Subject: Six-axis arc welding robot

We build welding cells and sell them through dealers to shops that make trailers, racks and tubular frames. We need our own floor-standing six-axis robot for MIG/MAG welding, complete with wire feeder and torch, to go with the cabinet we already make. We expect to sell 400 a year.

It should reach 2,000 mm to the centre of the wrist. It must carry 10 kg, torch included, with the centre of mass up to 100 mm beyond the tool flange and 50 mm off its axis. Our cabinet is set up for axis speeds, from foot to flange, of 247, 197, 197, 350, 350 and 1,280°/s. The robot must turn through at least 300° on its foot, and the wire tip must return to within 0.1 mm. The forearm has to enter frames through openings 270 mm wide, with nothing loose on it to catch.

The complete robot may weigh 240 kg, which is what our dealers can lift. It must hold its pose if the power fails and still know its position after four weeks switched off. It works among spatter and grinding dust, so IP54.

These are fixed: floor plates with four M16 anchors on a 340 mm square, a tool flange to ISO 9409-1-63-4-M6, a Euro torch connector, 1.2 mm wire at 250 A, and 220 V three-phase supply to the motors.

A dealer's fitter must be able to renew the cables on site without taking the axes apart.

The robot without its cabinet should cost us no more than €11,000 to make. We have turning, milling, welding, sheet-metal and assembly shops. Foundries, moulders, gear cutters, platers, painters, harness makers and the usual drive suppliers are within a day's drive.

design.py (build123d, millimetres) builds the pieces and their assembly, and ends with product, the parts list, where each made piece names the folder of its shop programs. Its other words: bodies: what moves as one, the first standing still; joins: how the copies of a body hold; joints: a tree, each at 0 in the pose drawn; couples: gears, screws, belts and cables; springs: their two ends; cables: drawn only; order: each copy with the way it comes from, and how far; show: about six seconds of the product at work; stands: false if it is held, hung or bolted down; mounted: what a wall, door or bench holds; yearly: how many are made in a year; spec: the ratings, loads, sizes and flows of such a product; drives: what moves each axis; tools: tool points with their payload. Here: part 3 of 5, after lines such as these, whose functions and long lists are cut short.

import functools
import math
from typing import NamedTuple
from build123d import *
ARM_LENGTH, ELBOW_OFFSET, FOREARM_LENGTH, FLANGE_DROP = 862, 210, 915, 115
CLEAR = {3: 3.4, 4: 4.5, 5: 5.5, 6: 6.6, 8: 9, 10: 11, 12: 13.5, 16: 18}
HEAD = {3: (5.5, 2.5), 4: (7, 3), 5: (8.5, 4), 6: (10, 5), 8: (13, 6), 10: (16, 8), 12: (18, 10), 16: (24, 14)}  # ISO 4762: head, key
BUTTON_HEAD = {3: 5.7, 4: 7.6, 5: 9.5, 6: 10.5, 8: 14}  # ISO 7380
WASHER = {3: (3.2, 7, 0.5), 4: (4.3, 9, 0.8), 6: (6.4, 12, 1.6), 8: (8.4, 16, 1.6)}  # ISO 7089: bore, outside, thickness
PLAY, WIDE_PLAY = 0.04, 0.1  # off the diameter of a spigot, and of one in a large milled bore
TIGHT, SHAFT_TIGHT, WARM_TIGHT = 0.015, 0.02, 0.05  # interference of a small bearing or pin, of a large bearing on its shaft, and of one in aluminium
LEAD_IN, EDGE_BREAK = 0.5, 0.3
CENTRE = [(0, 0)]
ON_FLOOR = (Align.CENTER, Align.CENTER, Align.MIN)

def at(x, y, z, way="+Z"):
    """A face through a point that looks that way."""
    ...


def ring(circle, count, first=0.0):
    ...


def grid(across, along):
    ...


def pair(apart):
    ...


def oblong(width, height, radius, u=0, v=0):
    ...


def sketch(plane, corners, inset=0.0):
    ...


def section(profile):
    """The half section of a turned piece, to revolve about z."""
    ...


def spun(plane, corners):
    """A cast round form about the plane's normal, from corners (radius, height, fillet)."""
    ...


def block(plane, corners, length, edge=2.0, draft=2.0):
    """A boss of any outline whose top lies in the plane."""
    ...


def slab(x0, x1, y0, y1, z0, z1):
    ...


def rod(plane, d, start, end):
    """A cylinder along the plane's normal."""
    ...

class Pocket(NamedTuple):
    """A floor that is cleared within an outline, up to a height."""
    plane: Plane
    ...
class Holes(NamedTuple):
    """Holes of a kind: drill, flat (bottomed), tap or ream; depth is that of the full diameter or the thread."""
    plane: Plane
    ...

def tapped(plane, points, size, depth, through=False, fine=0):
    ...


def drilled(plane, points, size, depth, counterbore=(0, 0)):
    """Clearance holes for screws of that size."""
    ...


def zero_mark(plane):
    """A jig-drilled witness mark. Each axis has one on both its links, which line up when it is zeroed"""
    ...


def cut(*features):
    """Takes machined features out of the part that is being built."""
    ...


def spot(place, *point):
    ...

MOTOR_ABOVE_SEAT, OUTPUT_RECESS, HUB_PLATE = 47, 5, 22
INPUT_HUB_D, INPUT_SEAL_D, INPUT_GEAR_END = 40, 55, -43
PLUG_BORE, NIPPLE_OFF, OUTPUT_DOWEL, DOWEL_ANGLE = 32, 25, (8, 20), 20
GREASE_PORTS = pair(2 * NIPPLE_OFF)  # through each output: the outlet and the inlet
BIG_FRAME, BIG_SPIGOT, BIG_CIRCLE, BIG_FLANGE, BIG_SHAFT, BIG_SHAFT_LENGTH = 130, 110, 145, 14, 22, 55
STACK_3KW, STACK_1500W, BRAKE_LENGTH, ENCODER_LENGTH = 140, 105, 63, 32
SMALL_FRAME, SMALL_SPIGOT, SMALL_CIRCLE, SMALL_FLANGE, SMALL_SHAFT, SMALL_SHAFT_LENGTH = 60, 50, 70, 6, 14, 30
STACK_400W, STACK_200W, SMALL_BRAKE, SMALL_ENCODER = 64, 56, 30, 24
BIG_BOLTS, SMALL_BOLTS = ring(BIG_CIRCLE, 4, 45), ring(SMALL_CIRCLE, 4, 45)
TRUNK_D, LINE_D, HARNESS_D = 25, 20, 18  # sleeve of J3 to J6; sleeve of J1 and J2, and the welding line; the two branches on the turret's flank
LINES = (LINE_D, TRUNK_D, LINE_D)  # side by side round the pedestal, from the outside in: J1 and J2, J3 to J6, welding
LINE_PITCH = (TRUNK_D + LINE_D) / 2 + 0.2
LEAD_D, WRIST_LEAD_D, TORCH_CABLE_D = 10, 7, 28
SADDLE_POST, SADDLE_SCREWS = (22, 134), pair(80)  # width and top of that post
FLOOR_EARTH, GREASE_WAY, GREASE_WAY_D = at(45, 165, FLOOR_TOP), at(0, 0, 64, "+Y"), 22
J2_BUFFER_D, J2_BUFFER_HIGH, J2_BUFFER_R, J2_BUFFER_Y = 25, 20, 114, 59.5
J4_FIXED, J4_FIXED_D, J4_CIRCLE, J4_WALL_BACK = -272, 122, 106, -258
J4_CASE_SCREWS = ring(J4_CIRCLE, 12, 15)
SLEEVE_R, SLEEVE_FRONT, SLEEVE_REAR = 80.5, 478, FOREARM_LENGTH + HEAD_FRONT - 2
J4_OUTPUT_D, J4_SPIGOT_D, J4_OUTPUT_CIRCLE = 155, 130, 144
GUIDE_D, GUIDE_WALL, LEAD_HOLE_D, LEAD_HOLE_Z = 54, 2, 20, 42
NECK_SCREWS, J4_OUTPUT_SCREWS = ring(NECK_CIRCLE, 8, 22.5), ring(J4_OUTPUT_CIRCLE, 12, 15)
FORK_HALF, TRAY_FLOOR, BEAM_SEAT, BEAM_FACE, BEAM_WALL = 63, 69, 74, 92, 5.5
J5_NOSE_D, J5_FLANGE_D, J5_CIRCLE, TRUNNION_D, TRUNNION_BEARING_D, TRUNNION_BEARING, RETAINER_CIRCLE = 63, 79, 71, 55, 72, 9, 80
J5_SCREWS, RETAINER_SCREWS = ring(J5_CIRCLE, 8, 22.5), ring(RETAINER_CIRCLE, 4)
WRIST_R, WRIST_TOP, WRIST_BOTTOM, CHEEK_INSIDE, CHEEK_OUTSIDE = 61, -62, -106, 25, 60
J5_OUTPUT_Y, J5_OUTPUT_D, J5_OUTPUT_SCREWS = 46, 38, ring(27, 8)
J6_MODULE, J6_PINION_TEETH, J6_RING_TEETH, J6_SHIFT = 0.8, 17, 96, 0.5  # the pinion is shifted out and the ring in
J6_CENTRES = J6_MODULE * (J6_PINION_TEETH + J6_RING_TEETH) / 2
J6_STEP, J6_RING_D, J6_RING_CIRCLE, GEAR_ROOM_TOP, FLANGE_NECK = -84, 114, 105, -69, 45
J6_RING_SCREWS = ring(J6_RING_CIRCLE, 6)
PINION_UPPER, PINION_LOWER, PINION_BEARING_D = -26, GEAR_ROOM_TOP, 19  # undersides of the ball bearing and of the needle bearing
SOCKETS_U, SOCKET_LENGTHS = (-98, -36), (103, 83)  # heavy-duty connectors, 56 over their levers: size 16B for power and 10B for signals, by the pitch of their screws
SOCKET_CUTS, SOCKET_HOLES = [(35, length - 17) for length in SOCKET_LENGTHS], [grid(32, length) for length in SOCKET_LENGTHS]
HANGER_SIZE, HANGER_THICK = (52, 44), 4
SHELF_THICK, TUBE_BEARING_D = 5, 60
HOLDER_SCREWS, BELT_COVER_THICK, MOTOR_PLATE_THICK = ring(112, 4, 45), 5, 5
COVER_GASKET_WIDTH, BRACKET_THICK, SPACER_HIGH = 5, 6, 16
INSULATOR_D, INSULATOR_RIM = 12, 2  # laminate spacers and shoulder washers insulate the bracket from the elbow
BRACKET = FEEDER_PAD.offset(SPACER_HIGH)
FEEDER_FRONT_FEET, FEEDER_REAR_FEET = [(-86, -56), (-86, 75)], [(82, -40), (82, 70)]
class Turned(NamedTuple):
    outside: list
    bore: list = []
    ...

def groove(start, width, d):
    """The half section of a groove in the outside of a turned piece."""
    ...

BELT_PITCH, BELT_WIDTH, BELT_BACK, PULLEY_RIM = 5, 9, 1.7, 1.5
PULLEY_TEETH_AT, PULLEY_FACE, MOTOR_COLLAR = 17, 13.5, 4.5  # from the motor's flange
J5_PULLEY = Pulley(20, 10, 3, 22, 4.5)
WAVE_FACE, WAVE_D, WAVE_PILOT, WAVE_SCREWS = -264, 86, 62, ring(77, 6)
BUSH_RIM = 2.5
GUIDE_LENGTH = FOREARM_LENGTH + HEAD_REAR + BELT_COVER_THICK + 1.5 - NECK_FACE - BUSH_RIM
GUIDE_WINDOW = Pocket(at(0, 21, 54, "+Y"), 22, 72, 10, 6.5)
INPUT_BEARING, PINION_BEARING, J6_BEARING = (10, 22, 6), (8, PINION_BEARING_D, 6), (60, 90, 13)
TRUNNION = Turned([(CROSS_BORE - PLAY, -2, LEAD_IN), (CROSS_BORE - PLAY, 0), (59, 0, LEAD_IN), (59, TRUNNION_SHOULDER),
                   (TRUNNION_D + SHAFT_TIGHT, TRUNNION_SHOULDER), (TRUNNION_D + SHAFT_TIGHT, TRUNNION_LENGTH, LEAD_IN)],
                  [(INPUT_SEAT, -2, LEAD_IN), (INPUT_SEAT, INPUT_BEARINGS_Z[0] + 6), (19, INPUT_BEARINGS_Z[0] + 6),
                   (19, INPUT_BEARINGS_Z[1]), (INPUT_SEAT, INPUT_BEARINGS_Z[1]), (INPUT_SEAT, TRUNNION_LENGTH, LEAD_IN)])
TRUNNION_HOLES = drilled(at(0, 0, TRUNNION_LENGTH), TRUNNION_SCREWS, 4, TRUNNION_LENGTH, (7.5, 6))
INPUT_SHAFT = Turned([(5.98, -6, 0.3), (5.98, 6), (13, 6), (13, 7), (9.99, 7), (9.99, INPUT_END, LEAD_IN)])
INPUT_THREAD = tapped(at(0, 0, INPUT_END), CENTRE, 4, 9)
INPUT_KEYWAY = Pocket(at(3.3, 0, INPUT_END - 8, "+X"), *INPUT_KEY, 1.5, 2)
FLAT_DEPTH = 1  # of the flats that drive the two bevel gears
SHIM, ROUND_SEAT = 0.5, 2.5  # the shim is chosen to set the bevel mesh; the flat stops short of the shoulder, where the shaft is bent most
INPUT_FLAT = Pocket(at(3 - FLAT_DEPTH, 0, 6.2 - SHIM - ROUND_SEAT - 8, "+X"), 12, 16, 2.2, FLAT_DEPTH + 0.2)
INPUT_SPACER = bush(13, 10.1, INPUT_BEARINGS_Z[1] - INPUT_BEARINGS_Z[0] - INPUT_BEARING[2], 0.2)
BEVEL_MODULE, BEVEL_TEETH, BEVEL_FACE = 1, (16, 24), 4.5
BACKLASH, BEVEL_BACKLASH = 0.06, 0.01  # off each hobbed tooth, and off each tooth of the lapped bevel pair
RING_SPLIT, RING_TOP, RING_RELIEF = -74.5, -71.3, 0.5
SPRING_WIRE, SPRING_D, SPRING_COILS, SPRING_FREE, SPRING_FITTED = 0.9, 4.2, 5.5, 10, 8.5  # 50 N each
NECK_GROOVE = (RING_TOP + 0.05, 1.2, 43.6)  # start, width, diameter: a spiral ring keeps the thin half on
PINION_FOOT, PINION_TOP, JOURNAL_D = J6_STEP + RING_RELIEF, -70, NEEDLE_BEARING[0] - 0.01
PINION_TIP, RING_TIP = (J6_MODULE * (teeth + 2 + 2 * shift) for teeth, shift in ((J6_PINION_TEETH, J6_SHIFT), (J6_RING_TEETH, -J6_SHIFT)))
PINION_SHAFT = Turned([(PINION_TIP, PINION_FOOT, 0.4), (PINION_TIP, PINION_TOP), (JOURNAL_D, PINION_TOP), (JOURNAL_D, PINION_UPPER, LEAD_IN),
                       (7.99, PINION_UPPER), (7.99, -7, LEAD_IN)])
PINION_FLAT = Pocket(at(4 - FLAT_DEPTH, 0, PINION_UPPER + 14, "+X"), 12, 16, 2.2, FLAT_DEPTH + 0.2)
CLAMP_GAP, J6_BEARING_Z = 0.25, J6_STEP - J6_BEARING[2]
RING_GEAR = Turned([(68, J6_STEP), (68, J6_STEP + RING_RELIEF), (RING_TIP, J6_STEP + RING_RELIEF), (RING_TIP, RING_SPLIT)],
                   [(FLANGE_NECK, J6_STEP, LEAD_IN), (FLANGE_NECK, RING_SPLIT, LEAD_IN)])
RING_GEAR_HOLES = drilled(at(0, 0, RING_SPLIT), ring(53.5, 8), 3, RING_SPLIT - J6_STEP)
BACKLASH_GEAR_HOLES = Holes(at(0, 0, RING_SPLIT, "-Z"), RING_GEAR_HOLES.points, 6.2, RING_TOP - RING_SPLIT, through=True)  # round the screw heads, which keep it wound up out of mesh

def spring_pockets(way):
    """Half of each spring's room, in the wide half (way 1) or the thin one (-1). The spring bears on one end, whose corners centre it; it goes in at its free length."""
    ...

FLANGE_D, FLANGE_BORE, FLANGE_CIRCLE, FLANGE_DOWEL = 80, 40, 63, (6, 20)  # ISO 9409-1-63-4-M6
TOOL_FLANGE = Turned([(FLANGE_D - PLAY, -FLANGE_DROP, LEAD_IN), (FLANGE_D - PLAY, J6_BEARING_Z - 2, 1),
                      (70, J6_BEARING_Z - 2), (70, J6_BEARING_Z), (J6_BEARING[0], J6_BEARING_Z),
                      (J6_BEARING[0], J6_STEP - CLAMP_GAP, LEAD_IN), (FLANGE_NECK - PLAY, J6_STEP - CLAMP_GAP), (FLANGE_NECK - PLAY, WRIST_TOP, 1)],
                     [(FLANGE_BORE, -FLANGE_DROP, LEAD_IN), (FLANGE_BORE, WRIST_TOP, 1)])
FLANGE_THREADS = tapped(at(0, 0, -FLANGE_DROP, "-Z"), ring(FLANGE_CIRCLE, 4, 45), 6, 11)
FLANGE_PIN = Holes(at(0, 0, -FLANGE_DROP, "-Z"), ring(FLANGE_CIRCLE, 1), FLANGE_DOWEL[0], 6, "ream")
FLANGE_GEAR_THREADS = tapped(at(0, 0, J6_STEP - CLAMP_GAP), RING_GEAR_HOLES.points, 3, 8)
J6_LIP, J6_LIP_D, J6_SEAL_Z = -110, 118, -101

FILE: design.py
BEARING_RING = Turned([(J6_LIP_D, J6_LIP, LEAD_IN), (J6_LIP_D, WRIST_BOTTOM - 0.3), (J6_RING_D - WIDE_PLAY, WRIST_BOTTOM - 0.3),
                       (J6_RING_D - WIDE_PLAY, J6_STEP - CLAMP_GAP, LEAD_IN)],
                      [(95, J6_LIP, LEAD_IN), (95, J6_SEAL_Z), (83, J6_SEAL_Z), (83, J6_BEARING_Z),
                       (J6_BEARING[1], J6_BEARING_Z), (J6_BEARING[1], J6_STEP - CLAMP_GAP, LEAD_IN)])
J6_O_RING, J6_CORD, J6_O_RING_Z = 111, 1.5, -99  # the ring stands off the wrist body to clamp the bearing, so an O-ring on its spigot closes the gear room
J6_GROOVE = (J6_O_RING_Z - 1, 2, J6_RING_D - 1.6 * J6_CORD)  # start, width, diameter
BEARING_RING_HOLES = drilled(at(0, 0, J6_LIP, "-Z"), J6_RING_SCREWS, 4, J6_STEP - J6_LIP, (7.5, 3.5))
ADAPTER_TOP, ADAPTER_FACE, SENSOR_SCREWS = -112, -126, ring(106, 10, 18)
ADAPTER_RING = Turned([(J6_LIP_D, ADAPTER_FACE, LEAD_IN), (J6_LIP_D, ADAPTER_TOP, LEAD_IN)],
                      [(FLANGE_BORE + 2, ADAPTER_FACE, LEAD_IN), (FLANGE_BORE + 2, -FLANGE_DROP),
                       (FLANGE_D + 0.05, -FLANGE_DROP), (FLANGE_D + 0.05, ADAPTER_TOP, LEAD_IN)])
ADAPTER_FACE_PLANE = at(0, 0, ADAPTER_FACE, "-Z")
ADAPTER_HOLES = [drilled(ADAPTER_FACE_PLANE, FLANGE_THREADS.points, 6, 11, (13, 5.5)),
                 Holes(ADAPTER_FACE_PLANE, FLANGE_PIN.points, FLANGE_DOWEL[0] - TIGHT, 11, "ream", True),
                 tapped(ADAPTER_FACE_PLANE, SENSOR_SCREWS, 5, ADAPTER_TOP - ADAPTER_FACE, True)]
RING_MARK, ADAPTER_MARK = (zero_mark(at(0, J6_LIP_D / 2, z, "+Y")) for z in (J6_LIP + 2, ADAPTER_TOP - 3))
DOWEL_FOOT = 5.5 - FLANGE_DROP - FLANGE_DOWEL[1]  # the dowel is tight in the adapter, and clocks both it and the sensor


def flank(module, teeth, radius, backlash=BACKLASH, shift=0.0):
    """Half the angle that an involute tooth of 20 degrees takes up at that radius."""
    base, involute = module * teeth / 2 * math.cos(math.radians(20)), lambda a: math.tan(a) - a
    return (math.pi / 2 + 2 * shift * math.tan(math.radians(20)) - backlash / module) / teeth + involute(math.radians(20)) - involute(math.acos(min(base / radius, 1)))

def spur_teeth(module, teeth, shift, z):
    """The outline of a spur gear with a tooth on +x; each flank is two arcs."""
    pitch, edges = module * teeth / 2, []
    root, tip = pitch + (shift - 1.25) * module, pitch + (shift + 1) * module
    foot = max(root, pitch * math.cos(math.radians(20)))
    radii = [foot + (tip - foot) * share for share in (0, 0.12, 0.35, 0.65, 1)]
    for k in range(teeth):
        point = lambda r, side, step=0: Vector(r, 0, z).rotate(Axis.Z, math.degrees(2 * math.pi * (k + step) / teeth + side * flank(module, teeth, r, shift=shift)))
        edges += [Edge.make_three_point_arc(*(point(r, s) for r in radii[first:first + 3])) for s in (-1, 1) for first in (0, 2)]
        edges += [Edge.make_line(point(root, s), point(foot, s)) for s in (-1, 1) if foot > root]
        edges += [Edge.make_three_point_arc(point(tip, -1), point(tip, 0), point(tip, 1)), Edge.make_line(point(root, 1), point(root, -1, 1))]
    return Face(Wire(edges))


def make_trunnion():
    with BuildPart() as trunnion:
        revolve(section(TRUNNION.profile), Axis.Z)
        cut(TRUNNION_HOLES)
    return trunnion.part


def make_input_shaft():
    with BuildPart() as shaft:
        revolve(section(INPUT_SHAFT.profile), Axis.Z)
        cut(INPUT_THREAD, INPUT_KEYWAY, INPUT_FLAT)
    return shaft.part


def make_input_spacer():
    with BuildPart() as spacer:
        revolve(section(INPUT_SPACER.profile), Axis.Z)
    return spacer.part


def make_pinion_shaft():
    with BuildPart() as shaft:
        extrude(spur_teeth(J6_MODULE, J6_PINION_TEETH, J6_SHIFT, PINION_FOOT), amount=PINION_TOP - PINION_FOOT, dir=(0, 0, 1))
        edge = PINION_SHAFT.outside[0][2]  # the teeth are chamfered, to slide into mesh
        revolve(section([(PINION_TIP - 2 * edge, PINION_FOOT), (PINION_TIP + 2 * edge, PINION_FOOT), (PINION_TIP + 2 * edge, PINION_FOOT + 2 * edge)]), Axis.Z, mode=Mode.SUBTRACT)
        revolve(section(Turned(PINION_SHAFT.outside[2:]).profile), Axis.Z)
        cut(PINION_FLAT)
    return shaft.part


def gear_bore(low, high):
    return section([(0, low - 1), (FLANGE_NECK + 3, low - 1), (FLANGE_NECK, low + LEAD_IN), (FLANGE_NECK, high - LEAD_IN), (FLANGE_NECK + 3, high + 1), (0, high + 1)])


def make_ring_gear():
    with BuildPart() as gear:
        extrude(spur_teeth(J6_MODULE, J6_RING_TEETH, -J6_SHIFT, J6_STEP + RING_RELIEF), amount=RING_SPLIT - J6_STEP - RING_RELIEF, dir=(0, 0, 1))
        add(rod(Plane.XY, RING_GEAR.outside[0][0], J6_STEP, J6_STEP + RING_RELIEF))
        revolve(gear_bore(J6_STEP, RING_SPLIT), Axis.Z, mode=Mode.SUBTRACT)
        cut(RING_GEAR_HOLES, *spring_pockets(1))
    return gear.part


def make_backlash_gear():
    with BuildPart() as gear:
        extrude(spur_teeth(J6_MODULE, J6_RING_TEETH, -J6_SHIFT, RING_SPLIT), amount=RING_TOP - RING_SPLIT, dir=(0, 0, 1))
        revolve(gear_bore(RING_SPLIT, RING_TOP), Axis.Z, mode=Mode.SUBTRACT)
        cut(BACKLASH_GEAR_HOLES, *spring_pockets(-1))
    return gear.part


def make_scissor_spring():
    with BuildPart() as spring:
        Cylinder(SPRING_D / 2, SPRING_FITTED, align=ON_FLOOR)
        Cylinder(SPRING_D / 2 - SPRING_WIRE, SPRING_FITTED, align=ON_FLOOR, mode=Mode.SUBTRACT)
    return spring.part


def make_tool_flange():
    with BuildPart() as flange:
        revolve(section(TOOL_FLANGE.profile), Axis.Z)
        revolve(groove(*NECK_GROOVE), Axis.Z, mode=Mode.SUBTRACT)
        cut(FLANGE_THREADS, FLANGE_PIN, FLANGE_GEAR_THREADS)
    return flange.part


def make_bearing_ring():
    with BuildPart() as part:
        revolve(section(BEARING_RING.profile), Axis.Z)
        revolve(groove(*J6_GROOVE), Axis.Z, mode=Mode.SUBTRACT)
        cut(BEARING_RING_HOLES, RING_MARK)
    return part.part


def make_adapter_ring():
    with BuildPart() as adapter:
        revolve(section(ADAPTER_RING.profile), Axis.Z)
        cut(*ADAPTER_HOLES, ADAPTER_MARK)
    return adapter.part


# ---------------------------------------------------------------- Bought: standard parts
@functools.cache
def lathed(*profile):
    """A plain round bought part, from (diameter, z, chamfer) points."""
    with BuildPart() as part:
        revolve(section(list(profile)), Axis.Z)
    return part.part


def sleeve(bore, d, start, end):
    return lathed((bore, start), (d, start), (d, end), (bore, end))


@functools.cache
def screw(standard, size, length):
    head, key = HEAD[size]
    with BuildPart() as part:
        shank = [(0, -length), (size, -length, min(0.12 * size, 0.6)), (size, 0)]
        if standard == "ISO4762":
            revolve(section([*shank, (head, 0), (head, size, 0.1 * size), (0, size)]), Axis.Z)
        elif standard == "ISO7380":
            revolve(section([*shank, (BUTTON_HEAD[size], 0), (BUTTON_HEAD[size], 0.1 * size),
                             (1.5 * size, 0.38 * size), (0.8 * size, 0.55 * size), (0, 0.55 * size)]), Axis.Z)
        else:
            revolve(section([*shank, (0, 0)]), Axis.Z)
        top = {"ISO4762": size, "ISO7380": 0.55 * size}.get(standard, 0)
        with BuildSketch(Plane.XY.offset(top)):
            RegularPolygon((key if standard == "ISO4762" else 0.55 * size) / 2, 6, major_radius=False)
        extrude(amount=-(0.55 if standard == "ISO4762" else 0.35) * size, mode=Mode.SUBTRACT)
    return part.part


def washer(size):
    bore, d, thickness = WASHER[size]
    return sleeve(bore, d, 0, thickness)


def shoulder_washer():
    return lathed((8.2, 0.5 - BRACKET_THICK), (INSULATOR_D - 0.2, 0.5 - BRACKET_THICK, 0.4), (INSULATOR_D - 0.2, 0), (22, 0), (22, INSULATOR_RIM), (8.2, INSULATOR_RIM))


def dowel(d, length):
    return lathed((0, 0), (d, 0, 0.1 * d), (d, length, 0.1 * d), (0, length))


@functools.cache
def diamond_pin(d, length, land=1.5):
    """Its round half is pressed in. The other bears on two lands only, so it clocks a link and leaves the centring to the register."""
    with BuildPart() as pin:
        revolve(section([(0, 0), (d, 0, 0.1 * d), (d, length / 2), (d - 0.03, length / 2), (d - 0.03, length, 0.1 * d), (0, length)]), Axis.Z)
        with BuildSketch(Plane.XY.offset(length / 2)):
            Circle(d)
            Polygon((0.4 * d, 0), (land / 2, d / 2), (-land / 2, d / 2), (-0.4 * d, 0), (-land / 2, -d / 2), (land / 2, -d / 2), align=None, mode=Mode.SUBTRACT)
        extrude(amount=length / 2, mode=Mode.SUBTRACT)
    return pin.part


def nut(size, flats, high):
    with BuildPart() as part:
        with BuildSketch():
            RegularPolygon(flats / 2, 6, major_radius=False)
            Circle(size / 2, mode=Mode.SUBTRACT)
        extrude(amount=high)
    return part.part


def inner_ring(bore, d, width):
    return sleeve(bore, bore + 0.32 * (d - bore), 0, width)


def outer_ring(bore, d, width):
    """With the rolling elements and shields, as one."""
    race, land = bore + 0.32 * (d - bore) + 0.04, d - 0.3 * (d - bore)
    return lathed((race, 0.3), (land, 0.3), (land, 0), (d, 0), (d, width), (land, width), (land, width - 0.3), (race, width - 0.3))


def needle_bearing(bore, d, width):
    """Outer ring and needles, as one; they run on the shaft."""
    return lathed((bore, 1.5), (bore + 1, 1.5), (bore + 1, 0), (d, 0, 0.3), (d, width, 0.3), (bore + 1, width), (bore + 1, width - 1.5), (bore, width - 1.5))


def spiral_ring(start, width, bore):
    return sleeve(bore, bore + 6.5, start + 0.05, start + width - 0.05)


def lip_seal(shaft, d, width):
    skin = min(1.5, (d - shaft) / 6)
    return lathed((shaft + 1, 0), (d, 0), (d, width), (d - 2 * skin, width), (d - 2 * skin, skin),
                  (shaft + 2 * skin + 0.5, skin), (shaft + 1.6 * skin, 0.8 * width), (shaft - 0.3, 0.7 * width))


def sealing_cap(d, width):
    return lathed((0, 0), (d, 0), (d, -width, 0.5), (d - 4, -width), (d - 4, -1.5), (0, -1.5))


@functools.cache
def o_ring(bore, cord):
    with BuildPart() as part:
        Torus((bore + cord) / 2, cord / 2)
    return part.part


def parallel_key(width, length):
    """DIN 6885 A; it lies on z = 0, its length along y."""
    with BuildPart() as key:
        with BuildSketch():
            SlotOverall(length, width, rotation=90)
        extrude(amount=width)
    return key.part


def grease_nipple():
    return lathed((2, -5.5), (6, -5.5), (6, 0), (8, 0), (8, 3), (4.5, 4), (4.5, 6), (6.5, 7.5), (6.5, 9), (4, 10.5), (2, 10.5))


def grease_fitting():
    return lathed((2, -5.5), (6, -5.5), (6, 0), (9, 0), (9, 14, 1), (2, 14))


def buffer(post, d, high):
    """A polyurethane sleeve, stretched over its steel post."""
    return lathed((post - 0.4, 0), (d, 0), (d, high, 1.5), (post - 0.4, high))


def stud_buffer():
    return lathed((0, -12), (6, -12, 0.6), (6, 0), (J2_BUFFER_D, 0), (J2_BUFFER_D, J2_BUFFER_HIGH, 1.5), (0, J2_BUFFER_HIGH))


def rim_seal():
    """It sticks on the faced rim of the base; the turret's faced rim presses its lip down by 0.5."""
    return lathed((374, 0), (384, 0), (384, 1), (377.5, 1), (380.5, 3.5), (378.5, 3.5), (374, 1))


def grease_grommet():
    return lathed((4, 0), (GREASE_WAY_D + 0.6, 0, 1), (GREASE_WAY_D + 0.6, 9, 1), (4, 9))


LEADS_APART = 9


def lead_grommet():
    """It is slit, to go round the two leads of the wrist motors."""
    with BuildPart() as grommet:
        revolve(section([(0, -10), (LEAD_HOLE_D + 0.4, -10, 1), (LEAD_HOLE_D + 0.4, 0), (LEAD_HOLE_D + 4, 0), (LEAD_HOLE_D + 4, 2), (0, 2)]), Axis.Z)
        cut(Holes(at(0, 0, 2), pair(LEADS_APART), WRIST_LEAD_D, 12, through=True))
    return grommet.part


def guide_bush():
    bore = GUIDE_D - 2 * GUIDE_WALL
    return lathed((bore - 2.5, -8, 0.4), (bore, -8, 0.4), (bore, 0), (GUIDE_D, 0), (GUIDE_D, BUSH_RIM), (bore - 2.5, BUSH_RIM, 1.5))


def window_trim():
    """It lines the edge of the guide tube's window, and has a lip on the outside."""
    window, radius = GUIDE_WINDOW, GUIDE_D / 2
    opening = lambda inset: Solid.extrude(sketch(window.plane, oblong(window.width, window.height, window.radius), inset), (0, 9, 0))
    band = lambda inner, outer: rod(Plane.XY, 2 * outer, 0, GUIDE_LENGTH) - rod(Plane.XY, 2 * inner, 0, GUIDE_LENGTH)
    with BuildPart() as trim:
        add(band(radius - GUIDE_WALL - 0.5, radius + 0.5) & opening(-0.1))
        add(band(radius, radius + 1.5) & opening(-3))
        add(opening(1.5), mode=Mode.SUBTRACT)
    return trim.part


def tube_bearing():
    """It clips into the belt cover, carries the rear end of the guide tube and closes the gap round it."""
    bore, d = GUIDE_D + 0.2, TUBE_BEARING_D
    return lathed((bore, -1.2, 0.4), (d - 0.6, -1.2), (d + 1, 0), (d, 0), (d, BELT_COVER_THICK), (d + 6, BELT_COVER_THICK),
                  (d + 6, BELT_COVER_THICK + 1.5), (bore, BELT_COVER_THICK + 1.5, 0.4))


@functools.cache
def gland(size, bore):
    with BuildPart() as part:
        revolve(section([(bore, -7), (size, -7), (size, 4), (size, 7), (size + 4, 7), (size + 4, 22, 3), (bore, 22)]), Axis.Z)
        with BuildSketch():
            RegularPolygon(size / 2 + 1.75, 6, major_radius=False)
            Circle(bore / 2, mode=Mode.SUBTRACT)
        extrude(amount=4)
    return part.part


def split_gland(size, lead):
    """Its halves close round two leads, after their plugs have gone through the tapped hole."""
    with BuildPart() as part:
        revolve(section([(0, -7), (size, -7), (size, 7), (size + 2, 7), (size + 2, 16, 3), (0, 16)]), Axis.Z)
        with BuildSketch():
            RegularPolygon(size / 2 + 1.75, 6, major_radius=False)
        extrude(amount=4)
        cut(Holes(at(0, 0, 16), pair(lead + 3), lead + 0.5, 23, through=True))
    return part.part


CLIP_BAND, EARTH_WASHER = 1.5, (5.3, 10, 0.6)  # DIN 6798 A: bore, outside, thickness


def clip_loop(side, d):
    """Where the middle of a sleeve lies in a clip."""
    return side * (d / 2 + 9), 0, d / 2 + CLIP_BAND + 0.1


@functools.cache
def cable_clip(loops, wide=15, holes=((0, 0),)):
    """A rubber-lined clamp; its loops (side, diameter) lie along y."""
    with BuildPart() as clip:
        for side, d in loops:
            x, _, z = clip_loop(side, d)
            Box(abs(x), wide, CLIP_BAND, align=(Align.MIN if side > 0 else Align.MAX, Align.CENTER, Align.MIN))
            add(rod(at(x, 0, z, "+Y"), d + 2 * CLIP_BAND, 0.1 - wide / 2, wide / 2 - 0.1))
            add(rod(at(x, 0, z, "+Y"), d, -wide, wide), mode=Mode.SUBTRACT)
        Box(14, wide, CLIP_BAND, align=ON_FLOOR)
        with Locations(*holes):
            Cylinder(CLEAR[6] / 2, 10, mode=Mode.SUBTRACT)
    return clip.part


TIE_WIDTH, TIE_THICK, TIES_APART = 7.6, 1.5, 32


def cable_tie():
    """Drawn tight round the hanger and the three lines under it, which run along y."""
    half, reach = HANGER_SIZE[0] / 2, LINE_PITCH + LINE_D / 2
    side = [(half, 0, 0), (half, HANGER_THICK, 0), (reach + 2, HANGER_THICK + 9, 8), (reach - 2, HANGER_THICK + LINE_D - 0.5, 8)]
    corners = [*side, (0, HANGER_THICK + TRUNK_D + 0.2, 12), *((-u, v, r) for u, v, r in side[::-1])]
    with BuildPart() as tie:
        with BuildSketch(at(0, TIE_WIDTH / 2, 0, "-Y")):
            add(sketch(Plane.XY, corners, -TIE_THICK))
            add(sketch(Plane.XY, corners), mode=Mode.SUBTRACT)
        extrude(amount=TIE_WIDTH)
    return tie.part


def belt(first, second, centre):
    """A toothed belt, drawn by its back, round a pulley at the origin and another at centre (u, v)."""
    with BuildPart() as part:
        for grow, mode in ((BELT_BACK, Mode.ADD), (0.01, Mode.SUBTRACT)):
            a, b, far = first.d / 2 + grow, second.d / 2 + grow, Vector(*centre)
            way, turn = far.normalized(), math.degrees(math.acos((a - b) / far.length))
            left, right = way.rotate(Axis.Z, turn), way.rotate(Axis.Z, -turn)
            loop = [Edge.make_three_point_arc(left * a, way * -a, right * a), Edge.make_line(right * a, far + right * b),
                    Edge.make_three_point_arc(far + right * b, far + way * b, far + left * b), Edge.make_line(far + left * b, left * a)]
            extrude(Face(Wire(loop)), amount=BELT_WIDTH, dir=(0, 0, 1), mode=mode)
    return part.part


def bevel_gear(teeth, mate, bore, hub_d, hub_end, nose=0):
    """A straight bevel gear with its apex at the origin; a tooth, the flat of its bore and the set screw lie on +x."""
    angle, cone = math.atan2(teeth, mate), BEVEL_MODULE * math.hypot(teeth, mate) / 2
    along, out, virtual, toe = Vector(math.sin(angle), 0, math.cos(angle)), Vector(math.cos(angle), 0, -math.sin(angle)), teeth / math.cos(angle), 1 - BEVEL_FACE / cone
    pitch = BEVEL_MODULE * virtual / 2
    side = [(r, flank(BEVEL_MODULE, virtual, r, BEVEL_BACKLASH)) for r in (pitch + BEVEL_MODULE * h for h in (-1.45, -0.6, 0, 0.5, 0.95))]
    heel = [along * cone + out * (r * math.cos(a) - pitch) + Vector(0, s * r * math.sin(a), 0) for s in (1, -1) for r, a in side[::s]]
    tooth = Solid.make_loft([Wire.make_polygon(heel), Wire.make_polygon([p * toe for p in heel])], ruled=True)
    root, back = along * (cone + 0.05) - out * 1.25 * BEVEL_MODULE, along * (cone + 0.05) - out * 2 * BEVEL_MODULE
    front, end = root * (toe - 0.01), [(hub_d, hub_end - 1), (nose, hub_end - 1), (nose, hub_end)] if nose else [(hub_d, hub_end)]
    with BuildPart() as gear:
        revolve(section([(bore, front.Z), (2 * front.X, front.Z), (2 * root.X, root.Z), (2 * back.X, back.Z), (hub_d, back.Z + 0.3), *end, (bore, hub_end)]), Axis.Z)
        with PolarLocations(0, teeth):
            add(tooth)
        add(rod(Plane.XY, bore + 0.4, front.Z, hub_end) & slab(bore / 2 - FLAT_DEPTH + 0.01, bore, -bore, bore, 0, hub_end - ROUND_SEAT * (not nose)))
        cut(bevel_set_screw(hub_d, bore, hub_end))
    return gear.part


def bevel_set_screw(hub_d, bore, hub_end):
    return tapped(at(hub_d / 2, 0, hub_end - (4.5 if bore < 8 else 5), "+X"), CENTRE, 3, (hub_d - bore) / 2 + FLAT_DEPTH, True)


BEVEL_PINION = (6, 12, CHEEK_OUTSIDE + 6 - SHIM - J6_CENTRES)  # bore, hub diameter, end of the hub
BEVEL_WHEEL = (8, 15, -PINION_UPPER - 6)


# ---------------------------------------------------------------- Bought: reducers and servo motors, with their working parts drawn plain
O_RING_CORD, O_RING_Z = 2.5, 9
FACE_RING, FACE_CORD, FACE_GROOVE = 62, 2, 1.55  # the O-ring between output and link


@functools.cache
def reducer_case(size):
    inner, groove = size.output_d + 0.2, size.case_d - 1.6 * O_RING_CORD
    with BuildPart() as case:
        revolve(section([(inner, -size.case), (size.case_d - 1, -size.case, 1), (size.case_d - 1, -size.flange),
                         (size.flange_d, -size.flange, 1), (size.flange_d, 0, 1), (size.case_d - PLAY, 0),
                         (size.case_d - PLAY, O_RING_Z - 1.7), (groove, O_RING_Z - 1.7), (groove, O_RING_Z + 1.7),
                         (size.case_d - PLAY, O_RING_Z + 1.7), (size.case_d - PLAY, size.spigot, 1),
                         (inner, size.spigot), (inner, 2), (inner + 10, 2), (inner + 10, -size.flange), (inner, -size.flange)]), Axis.Z)
        cut(drilled(at(0, 0, -size.flange, "-Z"), size.case_holes, size.case_screw, size.flange))
    return case.part


def output_threads(size):
    return tapped(at(0, 0, -size.output, "-Z"), size.output_holes, size.output_screw, 20)


@functools.cache
def reducer_output(size):
    d = size.output_d - PLAY
    with BuildPart() as output:
        revolve(section([(27, -size.output), (d, -size.output, 0.8), (d, 0.1 - size.flange), (d + 10, 0.1 - size.flange), (d + 10, 1.9), (d, 1.9), (d, size.spigot - 2),
                         (INPUT_HUB_D + 1, size.spigot - 2), (INPUT_HUB_D + 1, -15), (27, -15)]), Axis.Z)
        add(spun(Plane.XY.offset(-size.output), oblong(1.3 * FACE_CORD, 2 * FACE_GROOVE, 0, (FACE_RING + FACE_CORD) / 2)), mode=Mode.SUBTRACT)
        cut(output_threads(size), Holes(at(0, 0, size.spigot), GREASE_PORTS, 6, size.spigot + size.output, through=True),
            Holes(at(0, 0, -size.output, "-Z"), size.dowel_hole, OUTPUT_DOWEL[0] - TIGHT, OUTPUT_DOWEL[1] / 2, "flat"))
    return output.part


@functools.cache
def input_gear():
    shaft_end = MOTOR_ABOVE_SEAT - BIG_SHAFT_LENGTH
    with BuildPart() as gear:
        revolve(section([(CLEAR[8], INPUT_GEAR_END), (26, INPUT_GEAR_END, 1), (26, -14), (INPUT_HUB_D, -14, 1), (INPUT_HUB_D, 39, 1), (BIG_SHAFT + 0.02, 39, LEAD_IN),
                         (BIG_SHAFT + 0.02, shaft_end), (CLEAR[8], shaft_end)]), Axis.Z)
        with Locations((0, 0, shaft_end)):
            Box(BIG_SHAFT / 2 + 2.8, 6.02, 50, align=(Align.MIN, Align.CENTER, Align.MIN), mode=Mode.SUBTRACT)
    return gear.part


def keyed(d, key, start, end):
    """The key that stands out of a shaft toward +x."""
    return Solid.extrude(sketch(at(d / 2 - key / 2, 0, (start + end) / 2, "+X"), oblong(key - 0.02, abs(end - start), key / 2 - 0.01)), (0.9 * key, 0, 0))


POWER_SOCKET, ENCODER_SOCKET = (76, 28), (50, BRAKE_LENGTH + 17)  # radius, and height above the stator


@functools.cache
def big_stator(stack):
    with BuildPart() as stator:
        extrude(sketch(Plane.XY, oblong(BIG_FRAME, BIG_FRAME, 22)), amount=BIG_FLANGE, dir=(0, 0, 1))
        extrude(sketch(Plane.XY.offset(BIG_FLANGE), [(u, v, 12) for u, v in ring(136, 8, 22.5)]), amount=stack - BIG_FLANGE, dir=(0, 0, 1))
        add(rod(Plane.XY, BIG_SPIGOT - PLAY, -5, 0))
        add([rod(Plane.XY, 25.1, -5, 20), rod(Plane.XY, 74, 20, stack)], mode=Mode.SUBTRACT)
        cut(drilled(at(0, 0, BIG_FLANGE), BIG_BOLTS, 8, BIG_FLANGE))
    return stator.part


@functools.cache
def big_brake():
    with BuildPart() as brake:
        revolve(section([(25.1, 0), (122, 0, 1.5), (122, 10), (119, 11), (122, 12), (122, BRAKE_LENGTH - 11, 3),
                         (92, BRAKE_LENGTH - 11), (92, BRAKE_LENGTH, 2), (25.1, BRAKE_LENGTH),
                         (25.1, 40.2), (92, 40.2), (92, 33.8), (25.1, 33.8)]), Axis.Z)
        add(rod(at(0, 0, POWER_SOCKET[1], "+X"), 28, 55, POWER_SOCKET[0]))
    return brake.part


@functools.cache
def big_encoder():
    with BuildPart() as encoder:
        revolve(section([(64, 0), (76, 0), (76, ENCODER_LENGTH, 3), (0, ENCODER_LENGTH), (0, 14), (64, 14)]), Axis.Z)
        add(rod(at(0, 0, ENCODER_SOCKET[1] - BRAKE_LENGTH, "+X"), 18, 34, ENCODER_SOCKET[0]))
    return encoder.part


def shaft_thread(length, size):
    return tapped(at(0, 0, -length, "-Z"), CENTRE, size, 2.2 * size)


@functools.cache
def big_rotor(stack):
    top = stack + BRAKE_LENGTH
    with BuildPart() as rotor:
        revolve(section([(0, -BIG_SHAFT_LENGTH), (BIG_SHAFT, -BIG_SHAFT_LENGTH, LEAD_IN), (BIG_SHAFT, -6),
                         (25, -6), (25, 20.1), (72, 20.1), (72, stack - 0.1), (25, stack - 0.1),
                         (25, stack + 34), (88, stack + 34), (88, stack + 40), (25, stack + 40), (25, top + 6), (50, top + 6), (50, top + 8), (0, top + 8)]), Axis.Z)
        add(keyed(BIG_SHAFT, 6, -52, -12))
        cut(shaft_thread(BIG_SHAFT_LENGTH, 8))
    return rotor.part


POWER_PLUG, ENCODER_PLUG = (28, 40), (18, 30)  # diameter, length


def plug(d, length):
    return lathed((0, 0), (d, 0, 1), (d, 0.45 * length, 1), (0.8 * d, 0.45 * length), (0.8 * d, length, 1), (0, length))


@functools.cache
def angled_plug(d, length):
    """Its cable leaves toward +x, one diameter above the socket."""
    with BuildPart() as part:
        add(plug(d, 1.5 * d))
        add(rod(at(0, 0, d, "+X"), 0.76 * d, 0, 0.75 * length))
    return part.part


@functools.cache
def tie_head(size=5):
    """The head of a screw that holds a motor together."""
    d, key = HEAD[size]
    with BuildPart() as head:
        Cylinder(d / 2, size, align=ON_FLOOR)
        with BuildSketch(Plane.XY.offset(0.4 * size)):
            RegularPolygon(key / 2, 6, major_radius=False)
        extrude(amount=size, mode=Mode.SUBTRACT)
    return head.part


def small_frame(z):
    """The square section of a small motor, relieved at its corners for the screws."""
    half, land = SMALL_FRAME / 2, 19
    quarter = [(half, land, 1), (land + 0.5, land + 0.5, 4), (land, half, 1)]
    return sketch(Plane.XY.offset(z), [(a * p, b * q, r) for (a, b), turn in zip(grid(2, 2), (1, -1, 1, -1)) for p, q, r in quarter[::turn]])


@functools.cache
def small_stator(stack):
    with BuildPart() as stator:
        extrude(sketch(Plane.XY, oblong(SMALL_FRAME, SMALL_FRAME, 4)), amount=SMALL_FLANGE, dir=(0, 0, 1))
        extrude(small_frame(SMALL_FLANGE), amount=stack - SMALL_FLANGE, dir=(0, 0, 1))
        add(rod(Plane.XY, SMALL_SPIGOT - PLAY, -3, 0))
        add([rod(Plane.XY, 17.1, -3, 10), rod(Plane.XY, 34, 10, stack)], mode=Mode.SUBTRACT)
        cut(drilled(at(0, 0, SMALL_FLANGE), SMALL_BOLTS, 5, SMALL_FLANGE))
    return stator.part


@functools.cache
def small_brake():
    with BuildPart() as brake:
        extrude(small_frame(0), amount=SMALL_BRAKE, dir=(0, 0, 1))
        add([rod(Plane.XY, 12.1, 0, SMALL_BRAKE), rod(Plane.XY, 44, 17.8, 21.2)], mode=Mode.SUBTRACT)
    return brake.part


SMALL_SOCKET_Y, END_SOCKET, WRIST_PLUG, ROLL_PLUG = 23.5, (12, 10, 6), (13, 11, 12), (22, 20, 18)
ROLL_PLUG_SEAT = at(0, SMALL_FRAME / 2, STACK_400W - 9, "+Y")


@functools.cache
def small_encoder(at_end):
    """With its socket on one side, or on its end."""
    with BuildPart() as encoder:
        add(block(at(0, -4, SMALL_ENCODER), oblong(52, 44, 16), SMALL_ENCODER, 2, 1))
        add(rod(Plane.XY, 32, 0, 10), mode=Mode.SUBTRACT)
        with Locations((0, 0, SMALL_ENCODER + END_SOCKET[2] / 2) if at_end else (0, SMALL_SOCKET_Y - 0.5, SMALL_ENCODER / 2)):
            Box(*END_SOCKET if at_end else (16, 13, 14))
    return encoder.part


def wrist_plug():
    """Slim enough for the lead hole in the neck; its cable leaves toward +x."""
    with BuildPart() as part:
        extrude(sketch(Plane.XY, oblong(*WRIST_PLUG[:2], 2)), amount=WRIST_PLUG[2], dir=(0, 0, 1))
        add(rod(at(0, 0, WRIST_PLUG[2] / 2, "+X"), 9, 0, WRIST_PLUG[0]))
    return part.part


def roll_plug():
    with BuildPart() as part:
        add(block(Plane.XY.offset(ROLL_PLUG[2]), oblong(*ROLL_PLUG[:2], 4), ROLL_PLUG[2], 3))
    return part.part


@functools.cache
def small_rotor(stack):
    top = stack + SMALL_BRAKE
    with BuildPart() as rotor:
        revolve(section([(0, -SMALL_SHAFT_LENGTH), (SMALL_SHAFT - 0.02, -SMALL_SHAFT_LENGTH, LEAD_IN),
                         (SMALL_SHAFT - 0.02, -MOTOR_COLLAR), (17, -MOTOR_COLLAR), (17, 10.1), (33, 10.1), (33, stack - 0.1),
                         (12, stack - 0.1), (12, stack + 18), (42, stack + 18), (42, stack + 21), (12, stack + 21),
                         (12, top + 4), (26, top + 4), (26, top + 5), (0, top + 5)]), Axis.Z)
        add(keyed(SMALL_SHAFT, 5, -28, -8))
        cut(shaft_thread(SMALL_SHAFT_LENGTH, 5))
    return rotor.part


# The J4 reducer has z = 0 on the sleeve's rear face; z points to the rear.
J4_FACE = SLEEVE_REAR - FOREARM_LENGTH
J4_FLANGE = 22
J4_FIXED_THREADS = tapped(at(0, 0, J4_FIXED - J4_FACE), J4_CASE_SCREWS, 6, 13)
WAVE_THREADS = tapped(at(0, 0, WAVE_FACE - J4_FACE), WAVE_SCREWS, 4, 8)


def j4_flexspline():
    with BuildPart() as part:
        revolve(section([(64.2, -10), (J4_SPIGOT_D - PLAY, -10, 0.8), (J4_SPIGOT_D - PLAY, 0), (J4_OUTPUT_D, 0, 0.5),
                         (J4_OUTPUT_D, J4_FLANGE, 0.5), (J4_FIXED_D + 0.2, J4_FLANGE),
                         (J4_FIXED_D + 0.2, 17.1), (J4_FIXED_D + 10.2, 17.1), (J4_FIXED_D + 10.2, 3.9), (64.2, 3.9)]), Axis.Z)
        cut(drilled(at(0, 0, J4_FLANGE), J4_OUTPUT_SCREWS, 5, J4_FLANGE))
    return part.part


def j4_circular_spline():
    with BuildPart() as part:
        revolve(section([(WAVE_D + 4.2, 4), (J4_FIXED_D + 10, 4), (J4_FIXED_D + 10, 17), (J4_FIXED_D - PLAY, 17), (J4_FIXED_D - PLAY, J4_FIXED - J4_FACE, 0.8),
                         (WAVE_D + 0.2, J4_FIXED - J4_FACE), (WAVE_D + 0.2, 18.1), (WAVE_D + 4.2, 18.1)]), Axis.Z)
        cut(J4_FIXED_THREADS)
    return part.part

def j4_wave_generator():
    face = WAVE_FACE - J4_FACE
    with BuildPart() as part:
        revolve(section([(55.1, -10), (64, -10), (64, 4), (WAVE_D + 4, 4), (WAVE_D + 4, 18), (WAVE_D, 18), (WAVE_D, face),
                         (WAVE_PILOT, face), (WAVE_PILOT, face - 2.5), (55.1, face - 2.5)]), Axis.Z)
        cut(WAVE_THREADS)
    return part.part


# The J5 reducer has z = 0 on its seat in the far beam; z points outward.
J5_FLANGE = 8
J5_OUTPUT_THREADS = tapped(at(0, 0, J5_OUTPUT_Y - BEAM_SEAT, "-Z"), J5_OUTPUT_SCREWS, 5, 9.5)
J5_INPUT_THREAD = tapped(at(0, 0, SMALL_SHAFT_LENGTH), CENTRE, 5, 11)


def j5_case():
    with BuildPart() as part:
        revolve(section([(J5_OUTPUT_D + 0.2, -25), (J5_NOSE_D - PLAY, -25, 0.8), (J5_NOSE_D - PLAY, 0),
                         (J5_FLANGE_D, 0), (J5_FLANGE_D, J5_FLANGE), (56, J5_FLANGE), (56, 11, 1), (13.1, 11),
                         (13.1, 4.1), (50.2, 4.1), (50.2, -21.1), (J5_OUTPUT_D + 0.2, -21.1)]), Axis.Z)
        cut(drilled(at(0, 0, J5_FLANGE), J5_SCREWS, 4, J5_FLANGE))
    return part.part


def j5_flexspline():
    face = J5_OUTPUT_Y - BEAM_SEAT
    with BuildPart() as part:
        revolve(section([(0, face), (J5_OUTPUT_D - PLAY, face, LEAD_IN), (J5_OUTPUT_D - PLAY, -21), (50, -21),
                         (50, -12), (44, -12), (44, 4), (42.2, 4), (42.2, -12), (0, -12)]), Axis.Z)
        cut(J5_OUTPUT_THREADS)
    return part.part


def j5_wave_generator():
    collar = PULLEY_TEETH_AT - J5_PULLEY.hub
    with BuildPart() as part:
        revolve(section([(0, -11.9), (13, -11.9), (13, -4), (42, -4), (42, 4), (13, 4), (13, collar), (9.98, collar),
                         (9.98, SMALL_SHAFT_LENGTH, LEAD_IN), (0, SMALL_SHAFT_LENGTH)]), Axis.Z)
        add(keyed(10, 3, 15, 27))
        cut(J5_INPUT_THREAD)
    return part.part


# ---------------------------------------------------------------- Bought: connectors
def panel_socket(k):
    length, (wide, long) = SOCKET_LENGTHS[k], SOCKET_CUTS[k]
    with BuildPart() as part:
        extrude(sketch(Plane.XY, oblong(43, length + 10, 4)), amount=4, dir=(0, 0, 1))
        extrude(sketch(Plane.XY.offset(4), oblong(42, length - 10, 4)), amount=24, dir=(0, 0, 1))
        extrude(sketch(Plane.XY.offset(18), oblong(wide, long, 2)), amount=10, dir=(0, 0, 1), mode=Mode.SUBTRACT)
        extrude(sketch(Plane.XY, oblong(wide - 1, long - 1, 2)), amount=14, dir=(0, 0, -1))
        with Locations((0, 0, 16)):
            Box(56, 14, 8)  # the arms of its locking lever
        cut(drilled(at(0, 0, 4), SOCKET_HOLES[k], 4, 4))
    return part.part


def bulkhead(size, d, high, inside, bore=0):
    """A socket that screws into a wall."""
    return lathed((bore, -inside), (size - 2, -inside, 0.5), (size - 2, -6), (size, -6), (size, 0), (d, 0),
                  (d, 0.3 * high, 1), (0.85 * d, 0.3 * high), (0.85 * d, high, 1), (bore, high))


SADDLE_HIGH, SADDLE_PITCH = 30, 24
SHELF_SOCKET_HIGH, LEAD_PLUG = 12, (18, 34)  # the plugs pass the bore of the belt cover and the J4 belt


def cable_saddle():
    """It squeezes each of the three lines by half a millimetre."""
    with BuildPart() as saddle:
        add(slab(-45, 45, -8, 8, 0, SADDLE_HIGH))
        for k, d in enumerate(LINES):
            extrude(sketch(at(SADDLE_PITCH * (k - 1), 8, 0, "-Y"), [(d / 2, -1, 0), (d / 2, d - 0.5, d / 2), (-d / 2, d - 0.5, d / 2), (-d / 2, -1, 0)]),
                    amount=16, dir=(0, -1, 0), mode=Mode.SUBTRACT)
        cut(drilled(at(0, 0, SADDLE_HIGH), SADDLE_SCREWS, 4, SADDLE_HIGH))
    return saddle.part


# ---------------------------------------------------------------- Bought: wire feeder, in the elbow's frame
FEEDER_FRONT, FEEDER_REAR, FEEDER_NEAR, FEEDER_FAR, FEEDER_FLOOR, FEEDER_TOP, FEEDER_SKIN = 29, 231, -66, 96, 138, 298, 2
FEEDER_FOOT = BRACKET.origin.Z + BRACKET_THICK
FEEDER_WINDOWS, FEEDER_MIDDLE, ROLL_D, ROLLS_APART = [(82, 223), (177, 223)], 124, 37, 82
ROLLS_X, ROLL_Z = [FEEDER_MIDDLE + side * ROLLS_APART / 2 for side in (-1, 1)], ELBOW_OFFSET - ROLL_D / 2
FEEDER_THREADS = tapped(at(BRACKET.origin.X, 0, FEEDER_FOOT, "-Z"), [(u, -v) for u, v in FEEDER_REAR_FEET], 6, 10)
SUPPLY_PLUG = at(150, FEEDER_FAR + 16, 175, "+Y")
WIRE_INLET = Holes(at(FEEDER_REAR + 2, 0, ELBOW_OFFSET, "+X"), CENTRE, 5, 6, through=True)  # the drum of filler wire and its conduit are left out
SENSOR_SOCKET = tapped(at(FEEDER_FRONT, -28, 174, "-X"), CENTRE, 20, 6, True, 1.5)
GAS_PORTS = [tapped(at(x, -34, 148, way), CENTRE, 10, 6, True, 1) for x, way in ((FEEDER_FRONT, "-X"), (FEEDER_REAR, "+X"))]


def feeder_section(x, inset):
    return sketch(at(x, 0, 0, "+X"), [(FEEDER_NEAR, FEEDER_FLOOR - inset, 0), (FEEDER_FAR + inset, FEEDER_FLOOR - inset, 0),
                                      (FEEDER_FAR + inset, FEEDER_TOP, 0), (FEEDER_NEAR, FEEDER_TOP, 12)], inset)


def feeder_case():
    with BuildPart() as case:
        extrude(feeder_section(FEEDER_FRONT, FEEDER_SKIN), amount=FEEDER_REAR - FEEDER_FRONT, dir=(1, 0, 0))
        for y0, y1 in ((FEEDER_NEAR, 14), (16, FEEDER_FAR - FEEDER_SKIN)):
            add(slab(FEEDER_FRONT + FEEDER_SKIN, FEEDER_REAR - FEEDER_SKIN, y0, y1, FEEDER_FLOOR + FEEDER_SKIN, FEEDER_TOP), mode=Mode.SUBTRACT)
        for u, v in FEEDER_REAR_FEET:
            add(rod(at(BRACKET.origin.X + u, v, 0), 20, FEEDER_FOOT, FEEDER_FLOOR + 6))
        for u, v in FEEDER_FRONT_FEET:
            add(slab(BRACKET.origin.X + u - 8, FEEDER_FRONT + 14, v - 9, v + 9, FEEDER_FOOT, FEEDER_FOOT + 4))
            add(slab(FEEDER_FRONT, FEEDER_FRONT + 14, v - 9, v + 9, FEEDER_FOOT, FEEDER_FLOOR))
        add([rod(SUPPLY_PLUG, 34, -16, 0), rod(WIRE_INLET.plane, 14, -6, 0), *(rod(port.plane, port.d + 5, -port.depth, 0) for port in (SENSOR_SOCKET, *GAS_PORTS))])
        cut(FEEDER_THREADS, WIRE_INLET, SENSOR_SOCKET, *GAS_PORTS, drilled(at(BRACKET.origin.X, 0, FEEDER_FOOT + 4), FEEDER_FRONT_FEET, 6, 4))
    return case.part


def feeder_hood():
    with BuildPart() as hood:
        extrude(feeder_section(FEEDER_FRONT - 1, 0), amount=FEEDER_REAR - FEEDER_FRONT + 2, dir=(1, 0, 0))
        extrude(feeder_section(FEEDER_FRONT - 1, FEEDER_SKIN), amount=FEEDER_REAR - FEEDER_FRONT + 2, dir=(1, 0, 0), mode=Mode.SUBTRACT)
        for x, z in FEEDER_WINDOWS:
            extrude(sketch(at(x, FEEDER_NEAR, z, "-Y"), oblong(71, 66, 9)), amount=FEEDER_SKIN, dir=(0, 1, 0), mode=Mode.SUBTRACT)
    return hood.part


def feeder_pane():
    with BuildPart() as pane:
        extrude(sketch(Plane.XY, oblong(77, 72, 10)), amount=2, dir=(0, 0, 1))
    return pane.part


def feeder_latch():
    with BuildPart() as latch:
        add(block(Plane.XY.offset(3), oblong(24, 42, 3), 3, 0.8))
        extrude(sketch(Plane.XY.offset(1), oblong(13, 20, 2, 0, 5)), amount=2, dir=(0, 0, 1), mode=Mode.SUBTRACT)
    return latch.part


DRIVE_PLATE, DRIVE_INSULATOR, SOCKET_INSULATOR = oblong(170, 100, 8), 2, 4  # wire, drive plate and Euro socket are live, and stand on plastic


def drive_insulator():
    with BuildPart() as sheet:
        extrude(sketch(at(FEEDER_MIDDLE, 14, ELBOW_OFFSET, "-Y"), DRIVE_PLATE, -4), amount=DRIVE_INSULATOR, dir=(0, -1, 0))
    return sheet.part


def wire_drive():
    """Drive plate with its two pressure arms and their rolls, and the wire guides."""
    with BuildPart() as drive:
        extrude(sketch(at(FEEDER_MIDDLE, 6, ELBOW_OFFSET, "-Y"), DRIVE_PLATE), amount=8 - DRIVE_INSULATOR, dir=(0, 1, 0))
        for x, side in zip(ROLLS_X, (-1, 1)):
            add(spun(at(x, 6, ELBOW_OFFSET + ROLL_D / 2 + 0.3, "-Y"),
                     [(0, 0, 0), (10, 0, 0), (10, 1, 0), (ROLL_D / 2, 1, 0), (ROLL_D / 2, 13, 1), (6, 13, 0), (6, 22, 1), (0, 22, 0)]))
            extrude(sketch(at(x, -8, ELBOW_OFFSET + 24, "-Y"), [(-side * 36, 14, 6), (-side * 36, -2, 6), (0, -16, 12), (side * 34, 2, 4), (side * 34, 12, 4)]),
                    amount=5, dir=(0, -1, 0))
            add(spun(at(x + side * 30, -5, ELBOW_OFFSET + 6),
                     [(0, 0, 0), (3, 0, 0), (3, 34, 0), (9, 34, 1), (9, 62, 3), (0, 62, 0)]))  # the knob that sets the pressure
            add(slab(x + side * 32 - 9, x + side * 32 + 9, -9, 6, ELBOW_OFFSET - 7, ELBOW_OFFSET + 7))
        add(slab(FEEDER_MIDDLE - 20, FEEDER_MIDDLE + 20, -6, 6, ELBOW_OFFSET + 1, ELBOW_OFFSET + 9))
        add([rod(at(x, 0, ROLL_Z, "+Y"), 10.1, 6, 11) for x in (*ROLLS_X, FEEDER_MIDDLE)], mode=Mode.SUBTRACT)
    return drive.part


def feed_motor():
    with BuildPart() as motor:
        add(block(at(FEEDER_MIDDLE, 62, ROLL_Z + 12, "+Y"), oblong(76, 90, 14), 46, 3, 1))
        add(rod(at(0, 52, ROLL_Z + 40, "+X"), 60, FEEDER_MIDDLE + 20, FEEDER_REAR - 8))
    return motor.part


EURO_LENGTH, EURO_THREAD, TORCH_PLUG = 55, 10, 86


def euro_socket():
    return lathed((3, SOCKET_INSULATOR), (44, SOCKET_INSULATOR), (44, 8), (34, 8), (34, 22), (26, 24), (26, 34), (36, 36), (36, EURO_LENGTH),
                  (33, EURO_LENGTH), (33, EURO_LENGTH + EURO_THREAD), (3, EURO_LENGTH + EURO_THREAD))


def torch_plug():
    return lathed((33, 0), (50, 0, 2), (50, 24, 2), (42, 24), (40, 60), (34, 62), (32, TORCH_PLUG, 1), (3, TORCH_PLUG), (3, EURO_THREAD + 1), (33, EURO_THREAD + 1))


ROLL_GEAR_D = 44
FEED_GEAR_D = ROLLS_APART - ROLL_GEAR_D


def feed_roll():
    return lathed((0, -10.9), (10, -10.9), (10, -5.9), (ROLL_GEAR_D, -5.9), (ROLL_GEAR_D, -2), (ROLL_D, -2), (ROLL_D, 7, 1), (22, 7), (22, 16, 2), (0, 16))


def feed_gear():
    return lathed((0, -10.9), (10, -10.9), (10, -5.9), (FEED_GEAR_D - 1, -5.9), (FEED_GEAR_D - 1, -2), (14, -2), (14, 3, 1), (0, 3))


# ---------------------------------------------------------------- Bought: collision sensor and torch, in the wrist's frame
SENSOR_FLANGE, SENSOR_D, SENSOR_END, BAND_END, BOOT_END, NUT_END = -132, 88, -186, -197, -262, -305
SENSOR_GROOVES = range(SENSOR_END + 12, SENSOR_FLANGE - 10, 12)
NECK_TUBE_D, NECK_BEND_Z, NECK_BEND, NECK_BEND_R, NOZZLE_START, NOZZLE_END = 18, -440, 22, 90, 62, 152
TORCH_HEAD = Pos(0, 0, NECK_BEND_Z) * Rot(0, -NECK_BEND, 0)  # -z runs along the wire
NECK_LAYERS = (NECK_TUBE_D, 15, 12, 7)  # jacket, insulation, current tube, and the bore for gas and wire
HOLDER_TOP, SWIVEL_TOP, SENSOR_PILOT = SENSOR_FLANGE - 4, -100, 3
INSULATOR_START, HEAD_END, TIP_START, TIP_END, WIRE_D, STICK_OUT = NOZZLE_START + 26, NOZZLE_START + 40, 124, NOZZLE_END - 2, 1.2, 12


def sensor_housing():
    with BuildPart() as housing:
        revolve(section([(30, ADAPTER_FACE + SENSOR_PILOT), (FLANGE_BORE + 2 - PLAY, ADAPTER_FACE + SENSOR_PILOT, LEAD_IN), (FLANGE_BORE + 2 - PLAY, ADAPTER_FACE),
                         (J6_LIP_D, ADAPTER_FACE, 0.5), (J6_LIP_D, SENSOR_FLANGE, 0.5),
                         (SENSOR_D + 4, SENSOR_FLANGE), (SENSOR_D, SENSOR_FLANGE - 4), (SENSOR_D - 2, SENSOR_END),
                         (SENSOR_D - 10, SENSOR_END), (SENSOR_D - 10, SENSOR_FLANGE - 4), (30, SENSOR_FLANGE - 4)]), Axis.Z)
        for z in SENSOR_GROOVES:
            revolve(groove(z, 2.5, SENSOR_D - 4), Axis.Z, mode=Mode.SUBTRACT)
        cut(drilled(at(0, 0, SENSOR_FLANGE, "-Z"), SENSOR_SCREWS, 5, ADAPTER_FACE - SENSOR_FLANGE),
            Pocket(at(FLANGE_CIRCLE / 2, 0, ADAPTER_FACE, "-Z"), FLANGE_DOWEL[0] + 3, FLANGE_DOWEL[0] + PLAY, 2, 4.5))  # a radial slot for the dowel
    return housing.part


def sensor_boot():
    return lathed((SENSOR_D - 8, BAND_END), (SENSOR_D, BAND_END), (SENSOR_D, -220, 4), (74, -230, 2),
                  (72, -244), (69, -247), (70, -251), (66, BOOT_END, 2), (40, BOOT_END), (40, BOOT_END + 4),
                  (62, BOOT_END + 4), (68, -227), (SENSOR_D - 8, -218))


def torch_holder():
    """The sprung carrier in the sensor; the insulated shank of the torch goes through it, to the swivel."""
    return lathed((NECK_LAYERS[1], HOLDER_TOP), (40, HOLDER_TOP), (40, -176), (SENSOR_D - 10, -176),
                  (SENSOR_D - 10, SENSOR_END), (40, SENSOR_END), (40, NUT_END + 8), (NECK_LAYERS[1], NUT_END + 8))


def torch_nut():
    with BuildPart() as nut:
        revolve(section([(40, BOOT_END), (56, BOOT_END, 2), (58, BOOT_END - 8), (56, NUT_END, 3), (36, NUT_END), (34, NUT_END - 12, 2),
                         (NECK_TUBE_D, NUT_END - 12), (NECK_TUBE_D, NUT_END + 8), (40, NUT_END + 8)]), Axis.Z)
        with Locations((0, 0, (BOOT_END + NUT_END) / 2)):
            with PolarLocations(30.5, 12):
                Cylinder(3.5, 32, mode=Mode.SUBTRACT)
    return nut.part


def swivel(bore, d):
    """A layer of the rotary joint for current, gas and wire. The torch cable holds it, and J6 turns under it without twisting the cable"""
    return sleeve(bore, d, HOLDER_TOP + 0.04, SWIVEL_TOP)


def neck_layer(k, top, end):
    with BuildPart() as tube:
        with BuildLine() as path:
            FilletPolyline((0, 0, top), (0, 0, NECK_BEND_Z), tuple(spot(TORCH_HEAD, 0, 0, -end)), radius=NECK_BEND_R)
        with BuildSketch(Plane.XY.offset(top)):
            Circle(NECK_LAYERS[k] / 2)
            Circle(NECK_LAYERS[k + 1] / 2, mode=Mode.SUBTRACT)
        sweep(path=path.line)
    return tube.part


def torch_neck():
    with BuildPart() as neck:
        add(neck_layer(0, NUT_END + 8, NOZZLE_START))
        revolve(section([(17, NUT_END - 12), (26, NUT_END - 12), (26, NUT_END - 22), (23, NUT_END - 24), (23, NUT_END - 35, 2), (17, NUT_END - 35)]), Axis.Z)
    return neck.part


def torch_head():
    return lathed((NECK_LAYERS[1], -NOZZLE_START), (24, -NOZZLE_START, 2), (27, -NOZZLE_START - 8), (27, -INSULATOR_START), (NECK_LAYERS[1], -INSULATOR_START))


def nozzle_insulator():
    return lathed((NECK_LAYERS[1], -INSULATOR_START), (31, -INSULATOR_START, 1), (31, -HEAD_END, 1), (NECK_LAYERS[1], -HEAD_END))


def tip_holder():
    with BuildPart() as part:
        revolve(section([(NECK_LAYERS[3], -HEAD_END), (NECK_LAYERS[2], -HEAD_END), (NECK_LAYERS[2], -TIP_START, 1.5), (2, -TIP_START), (2, 8 - TIP_START),
                         (NECK_LAYERS[3], 11 - TIP_START)]), Axis.Z)
        add([rod(at(0, 0, -HEAD_END - 6, way), 2.5, -8, 8) for way in ("+X", "+Y")], mode=Mode.SUBTRACT)  # the gas's way into the nozzle
    return part.part


def contact_tip():
    """The wire takes the welding current here, and is the electrode"""
    return lathed((WIRE_D + 0.1, -TIP_START), (8, -TIP_START), (8, 7 - TIP_END), (4.5, -TIP_END), (WIRE_D + 0.1, -TIP_END))
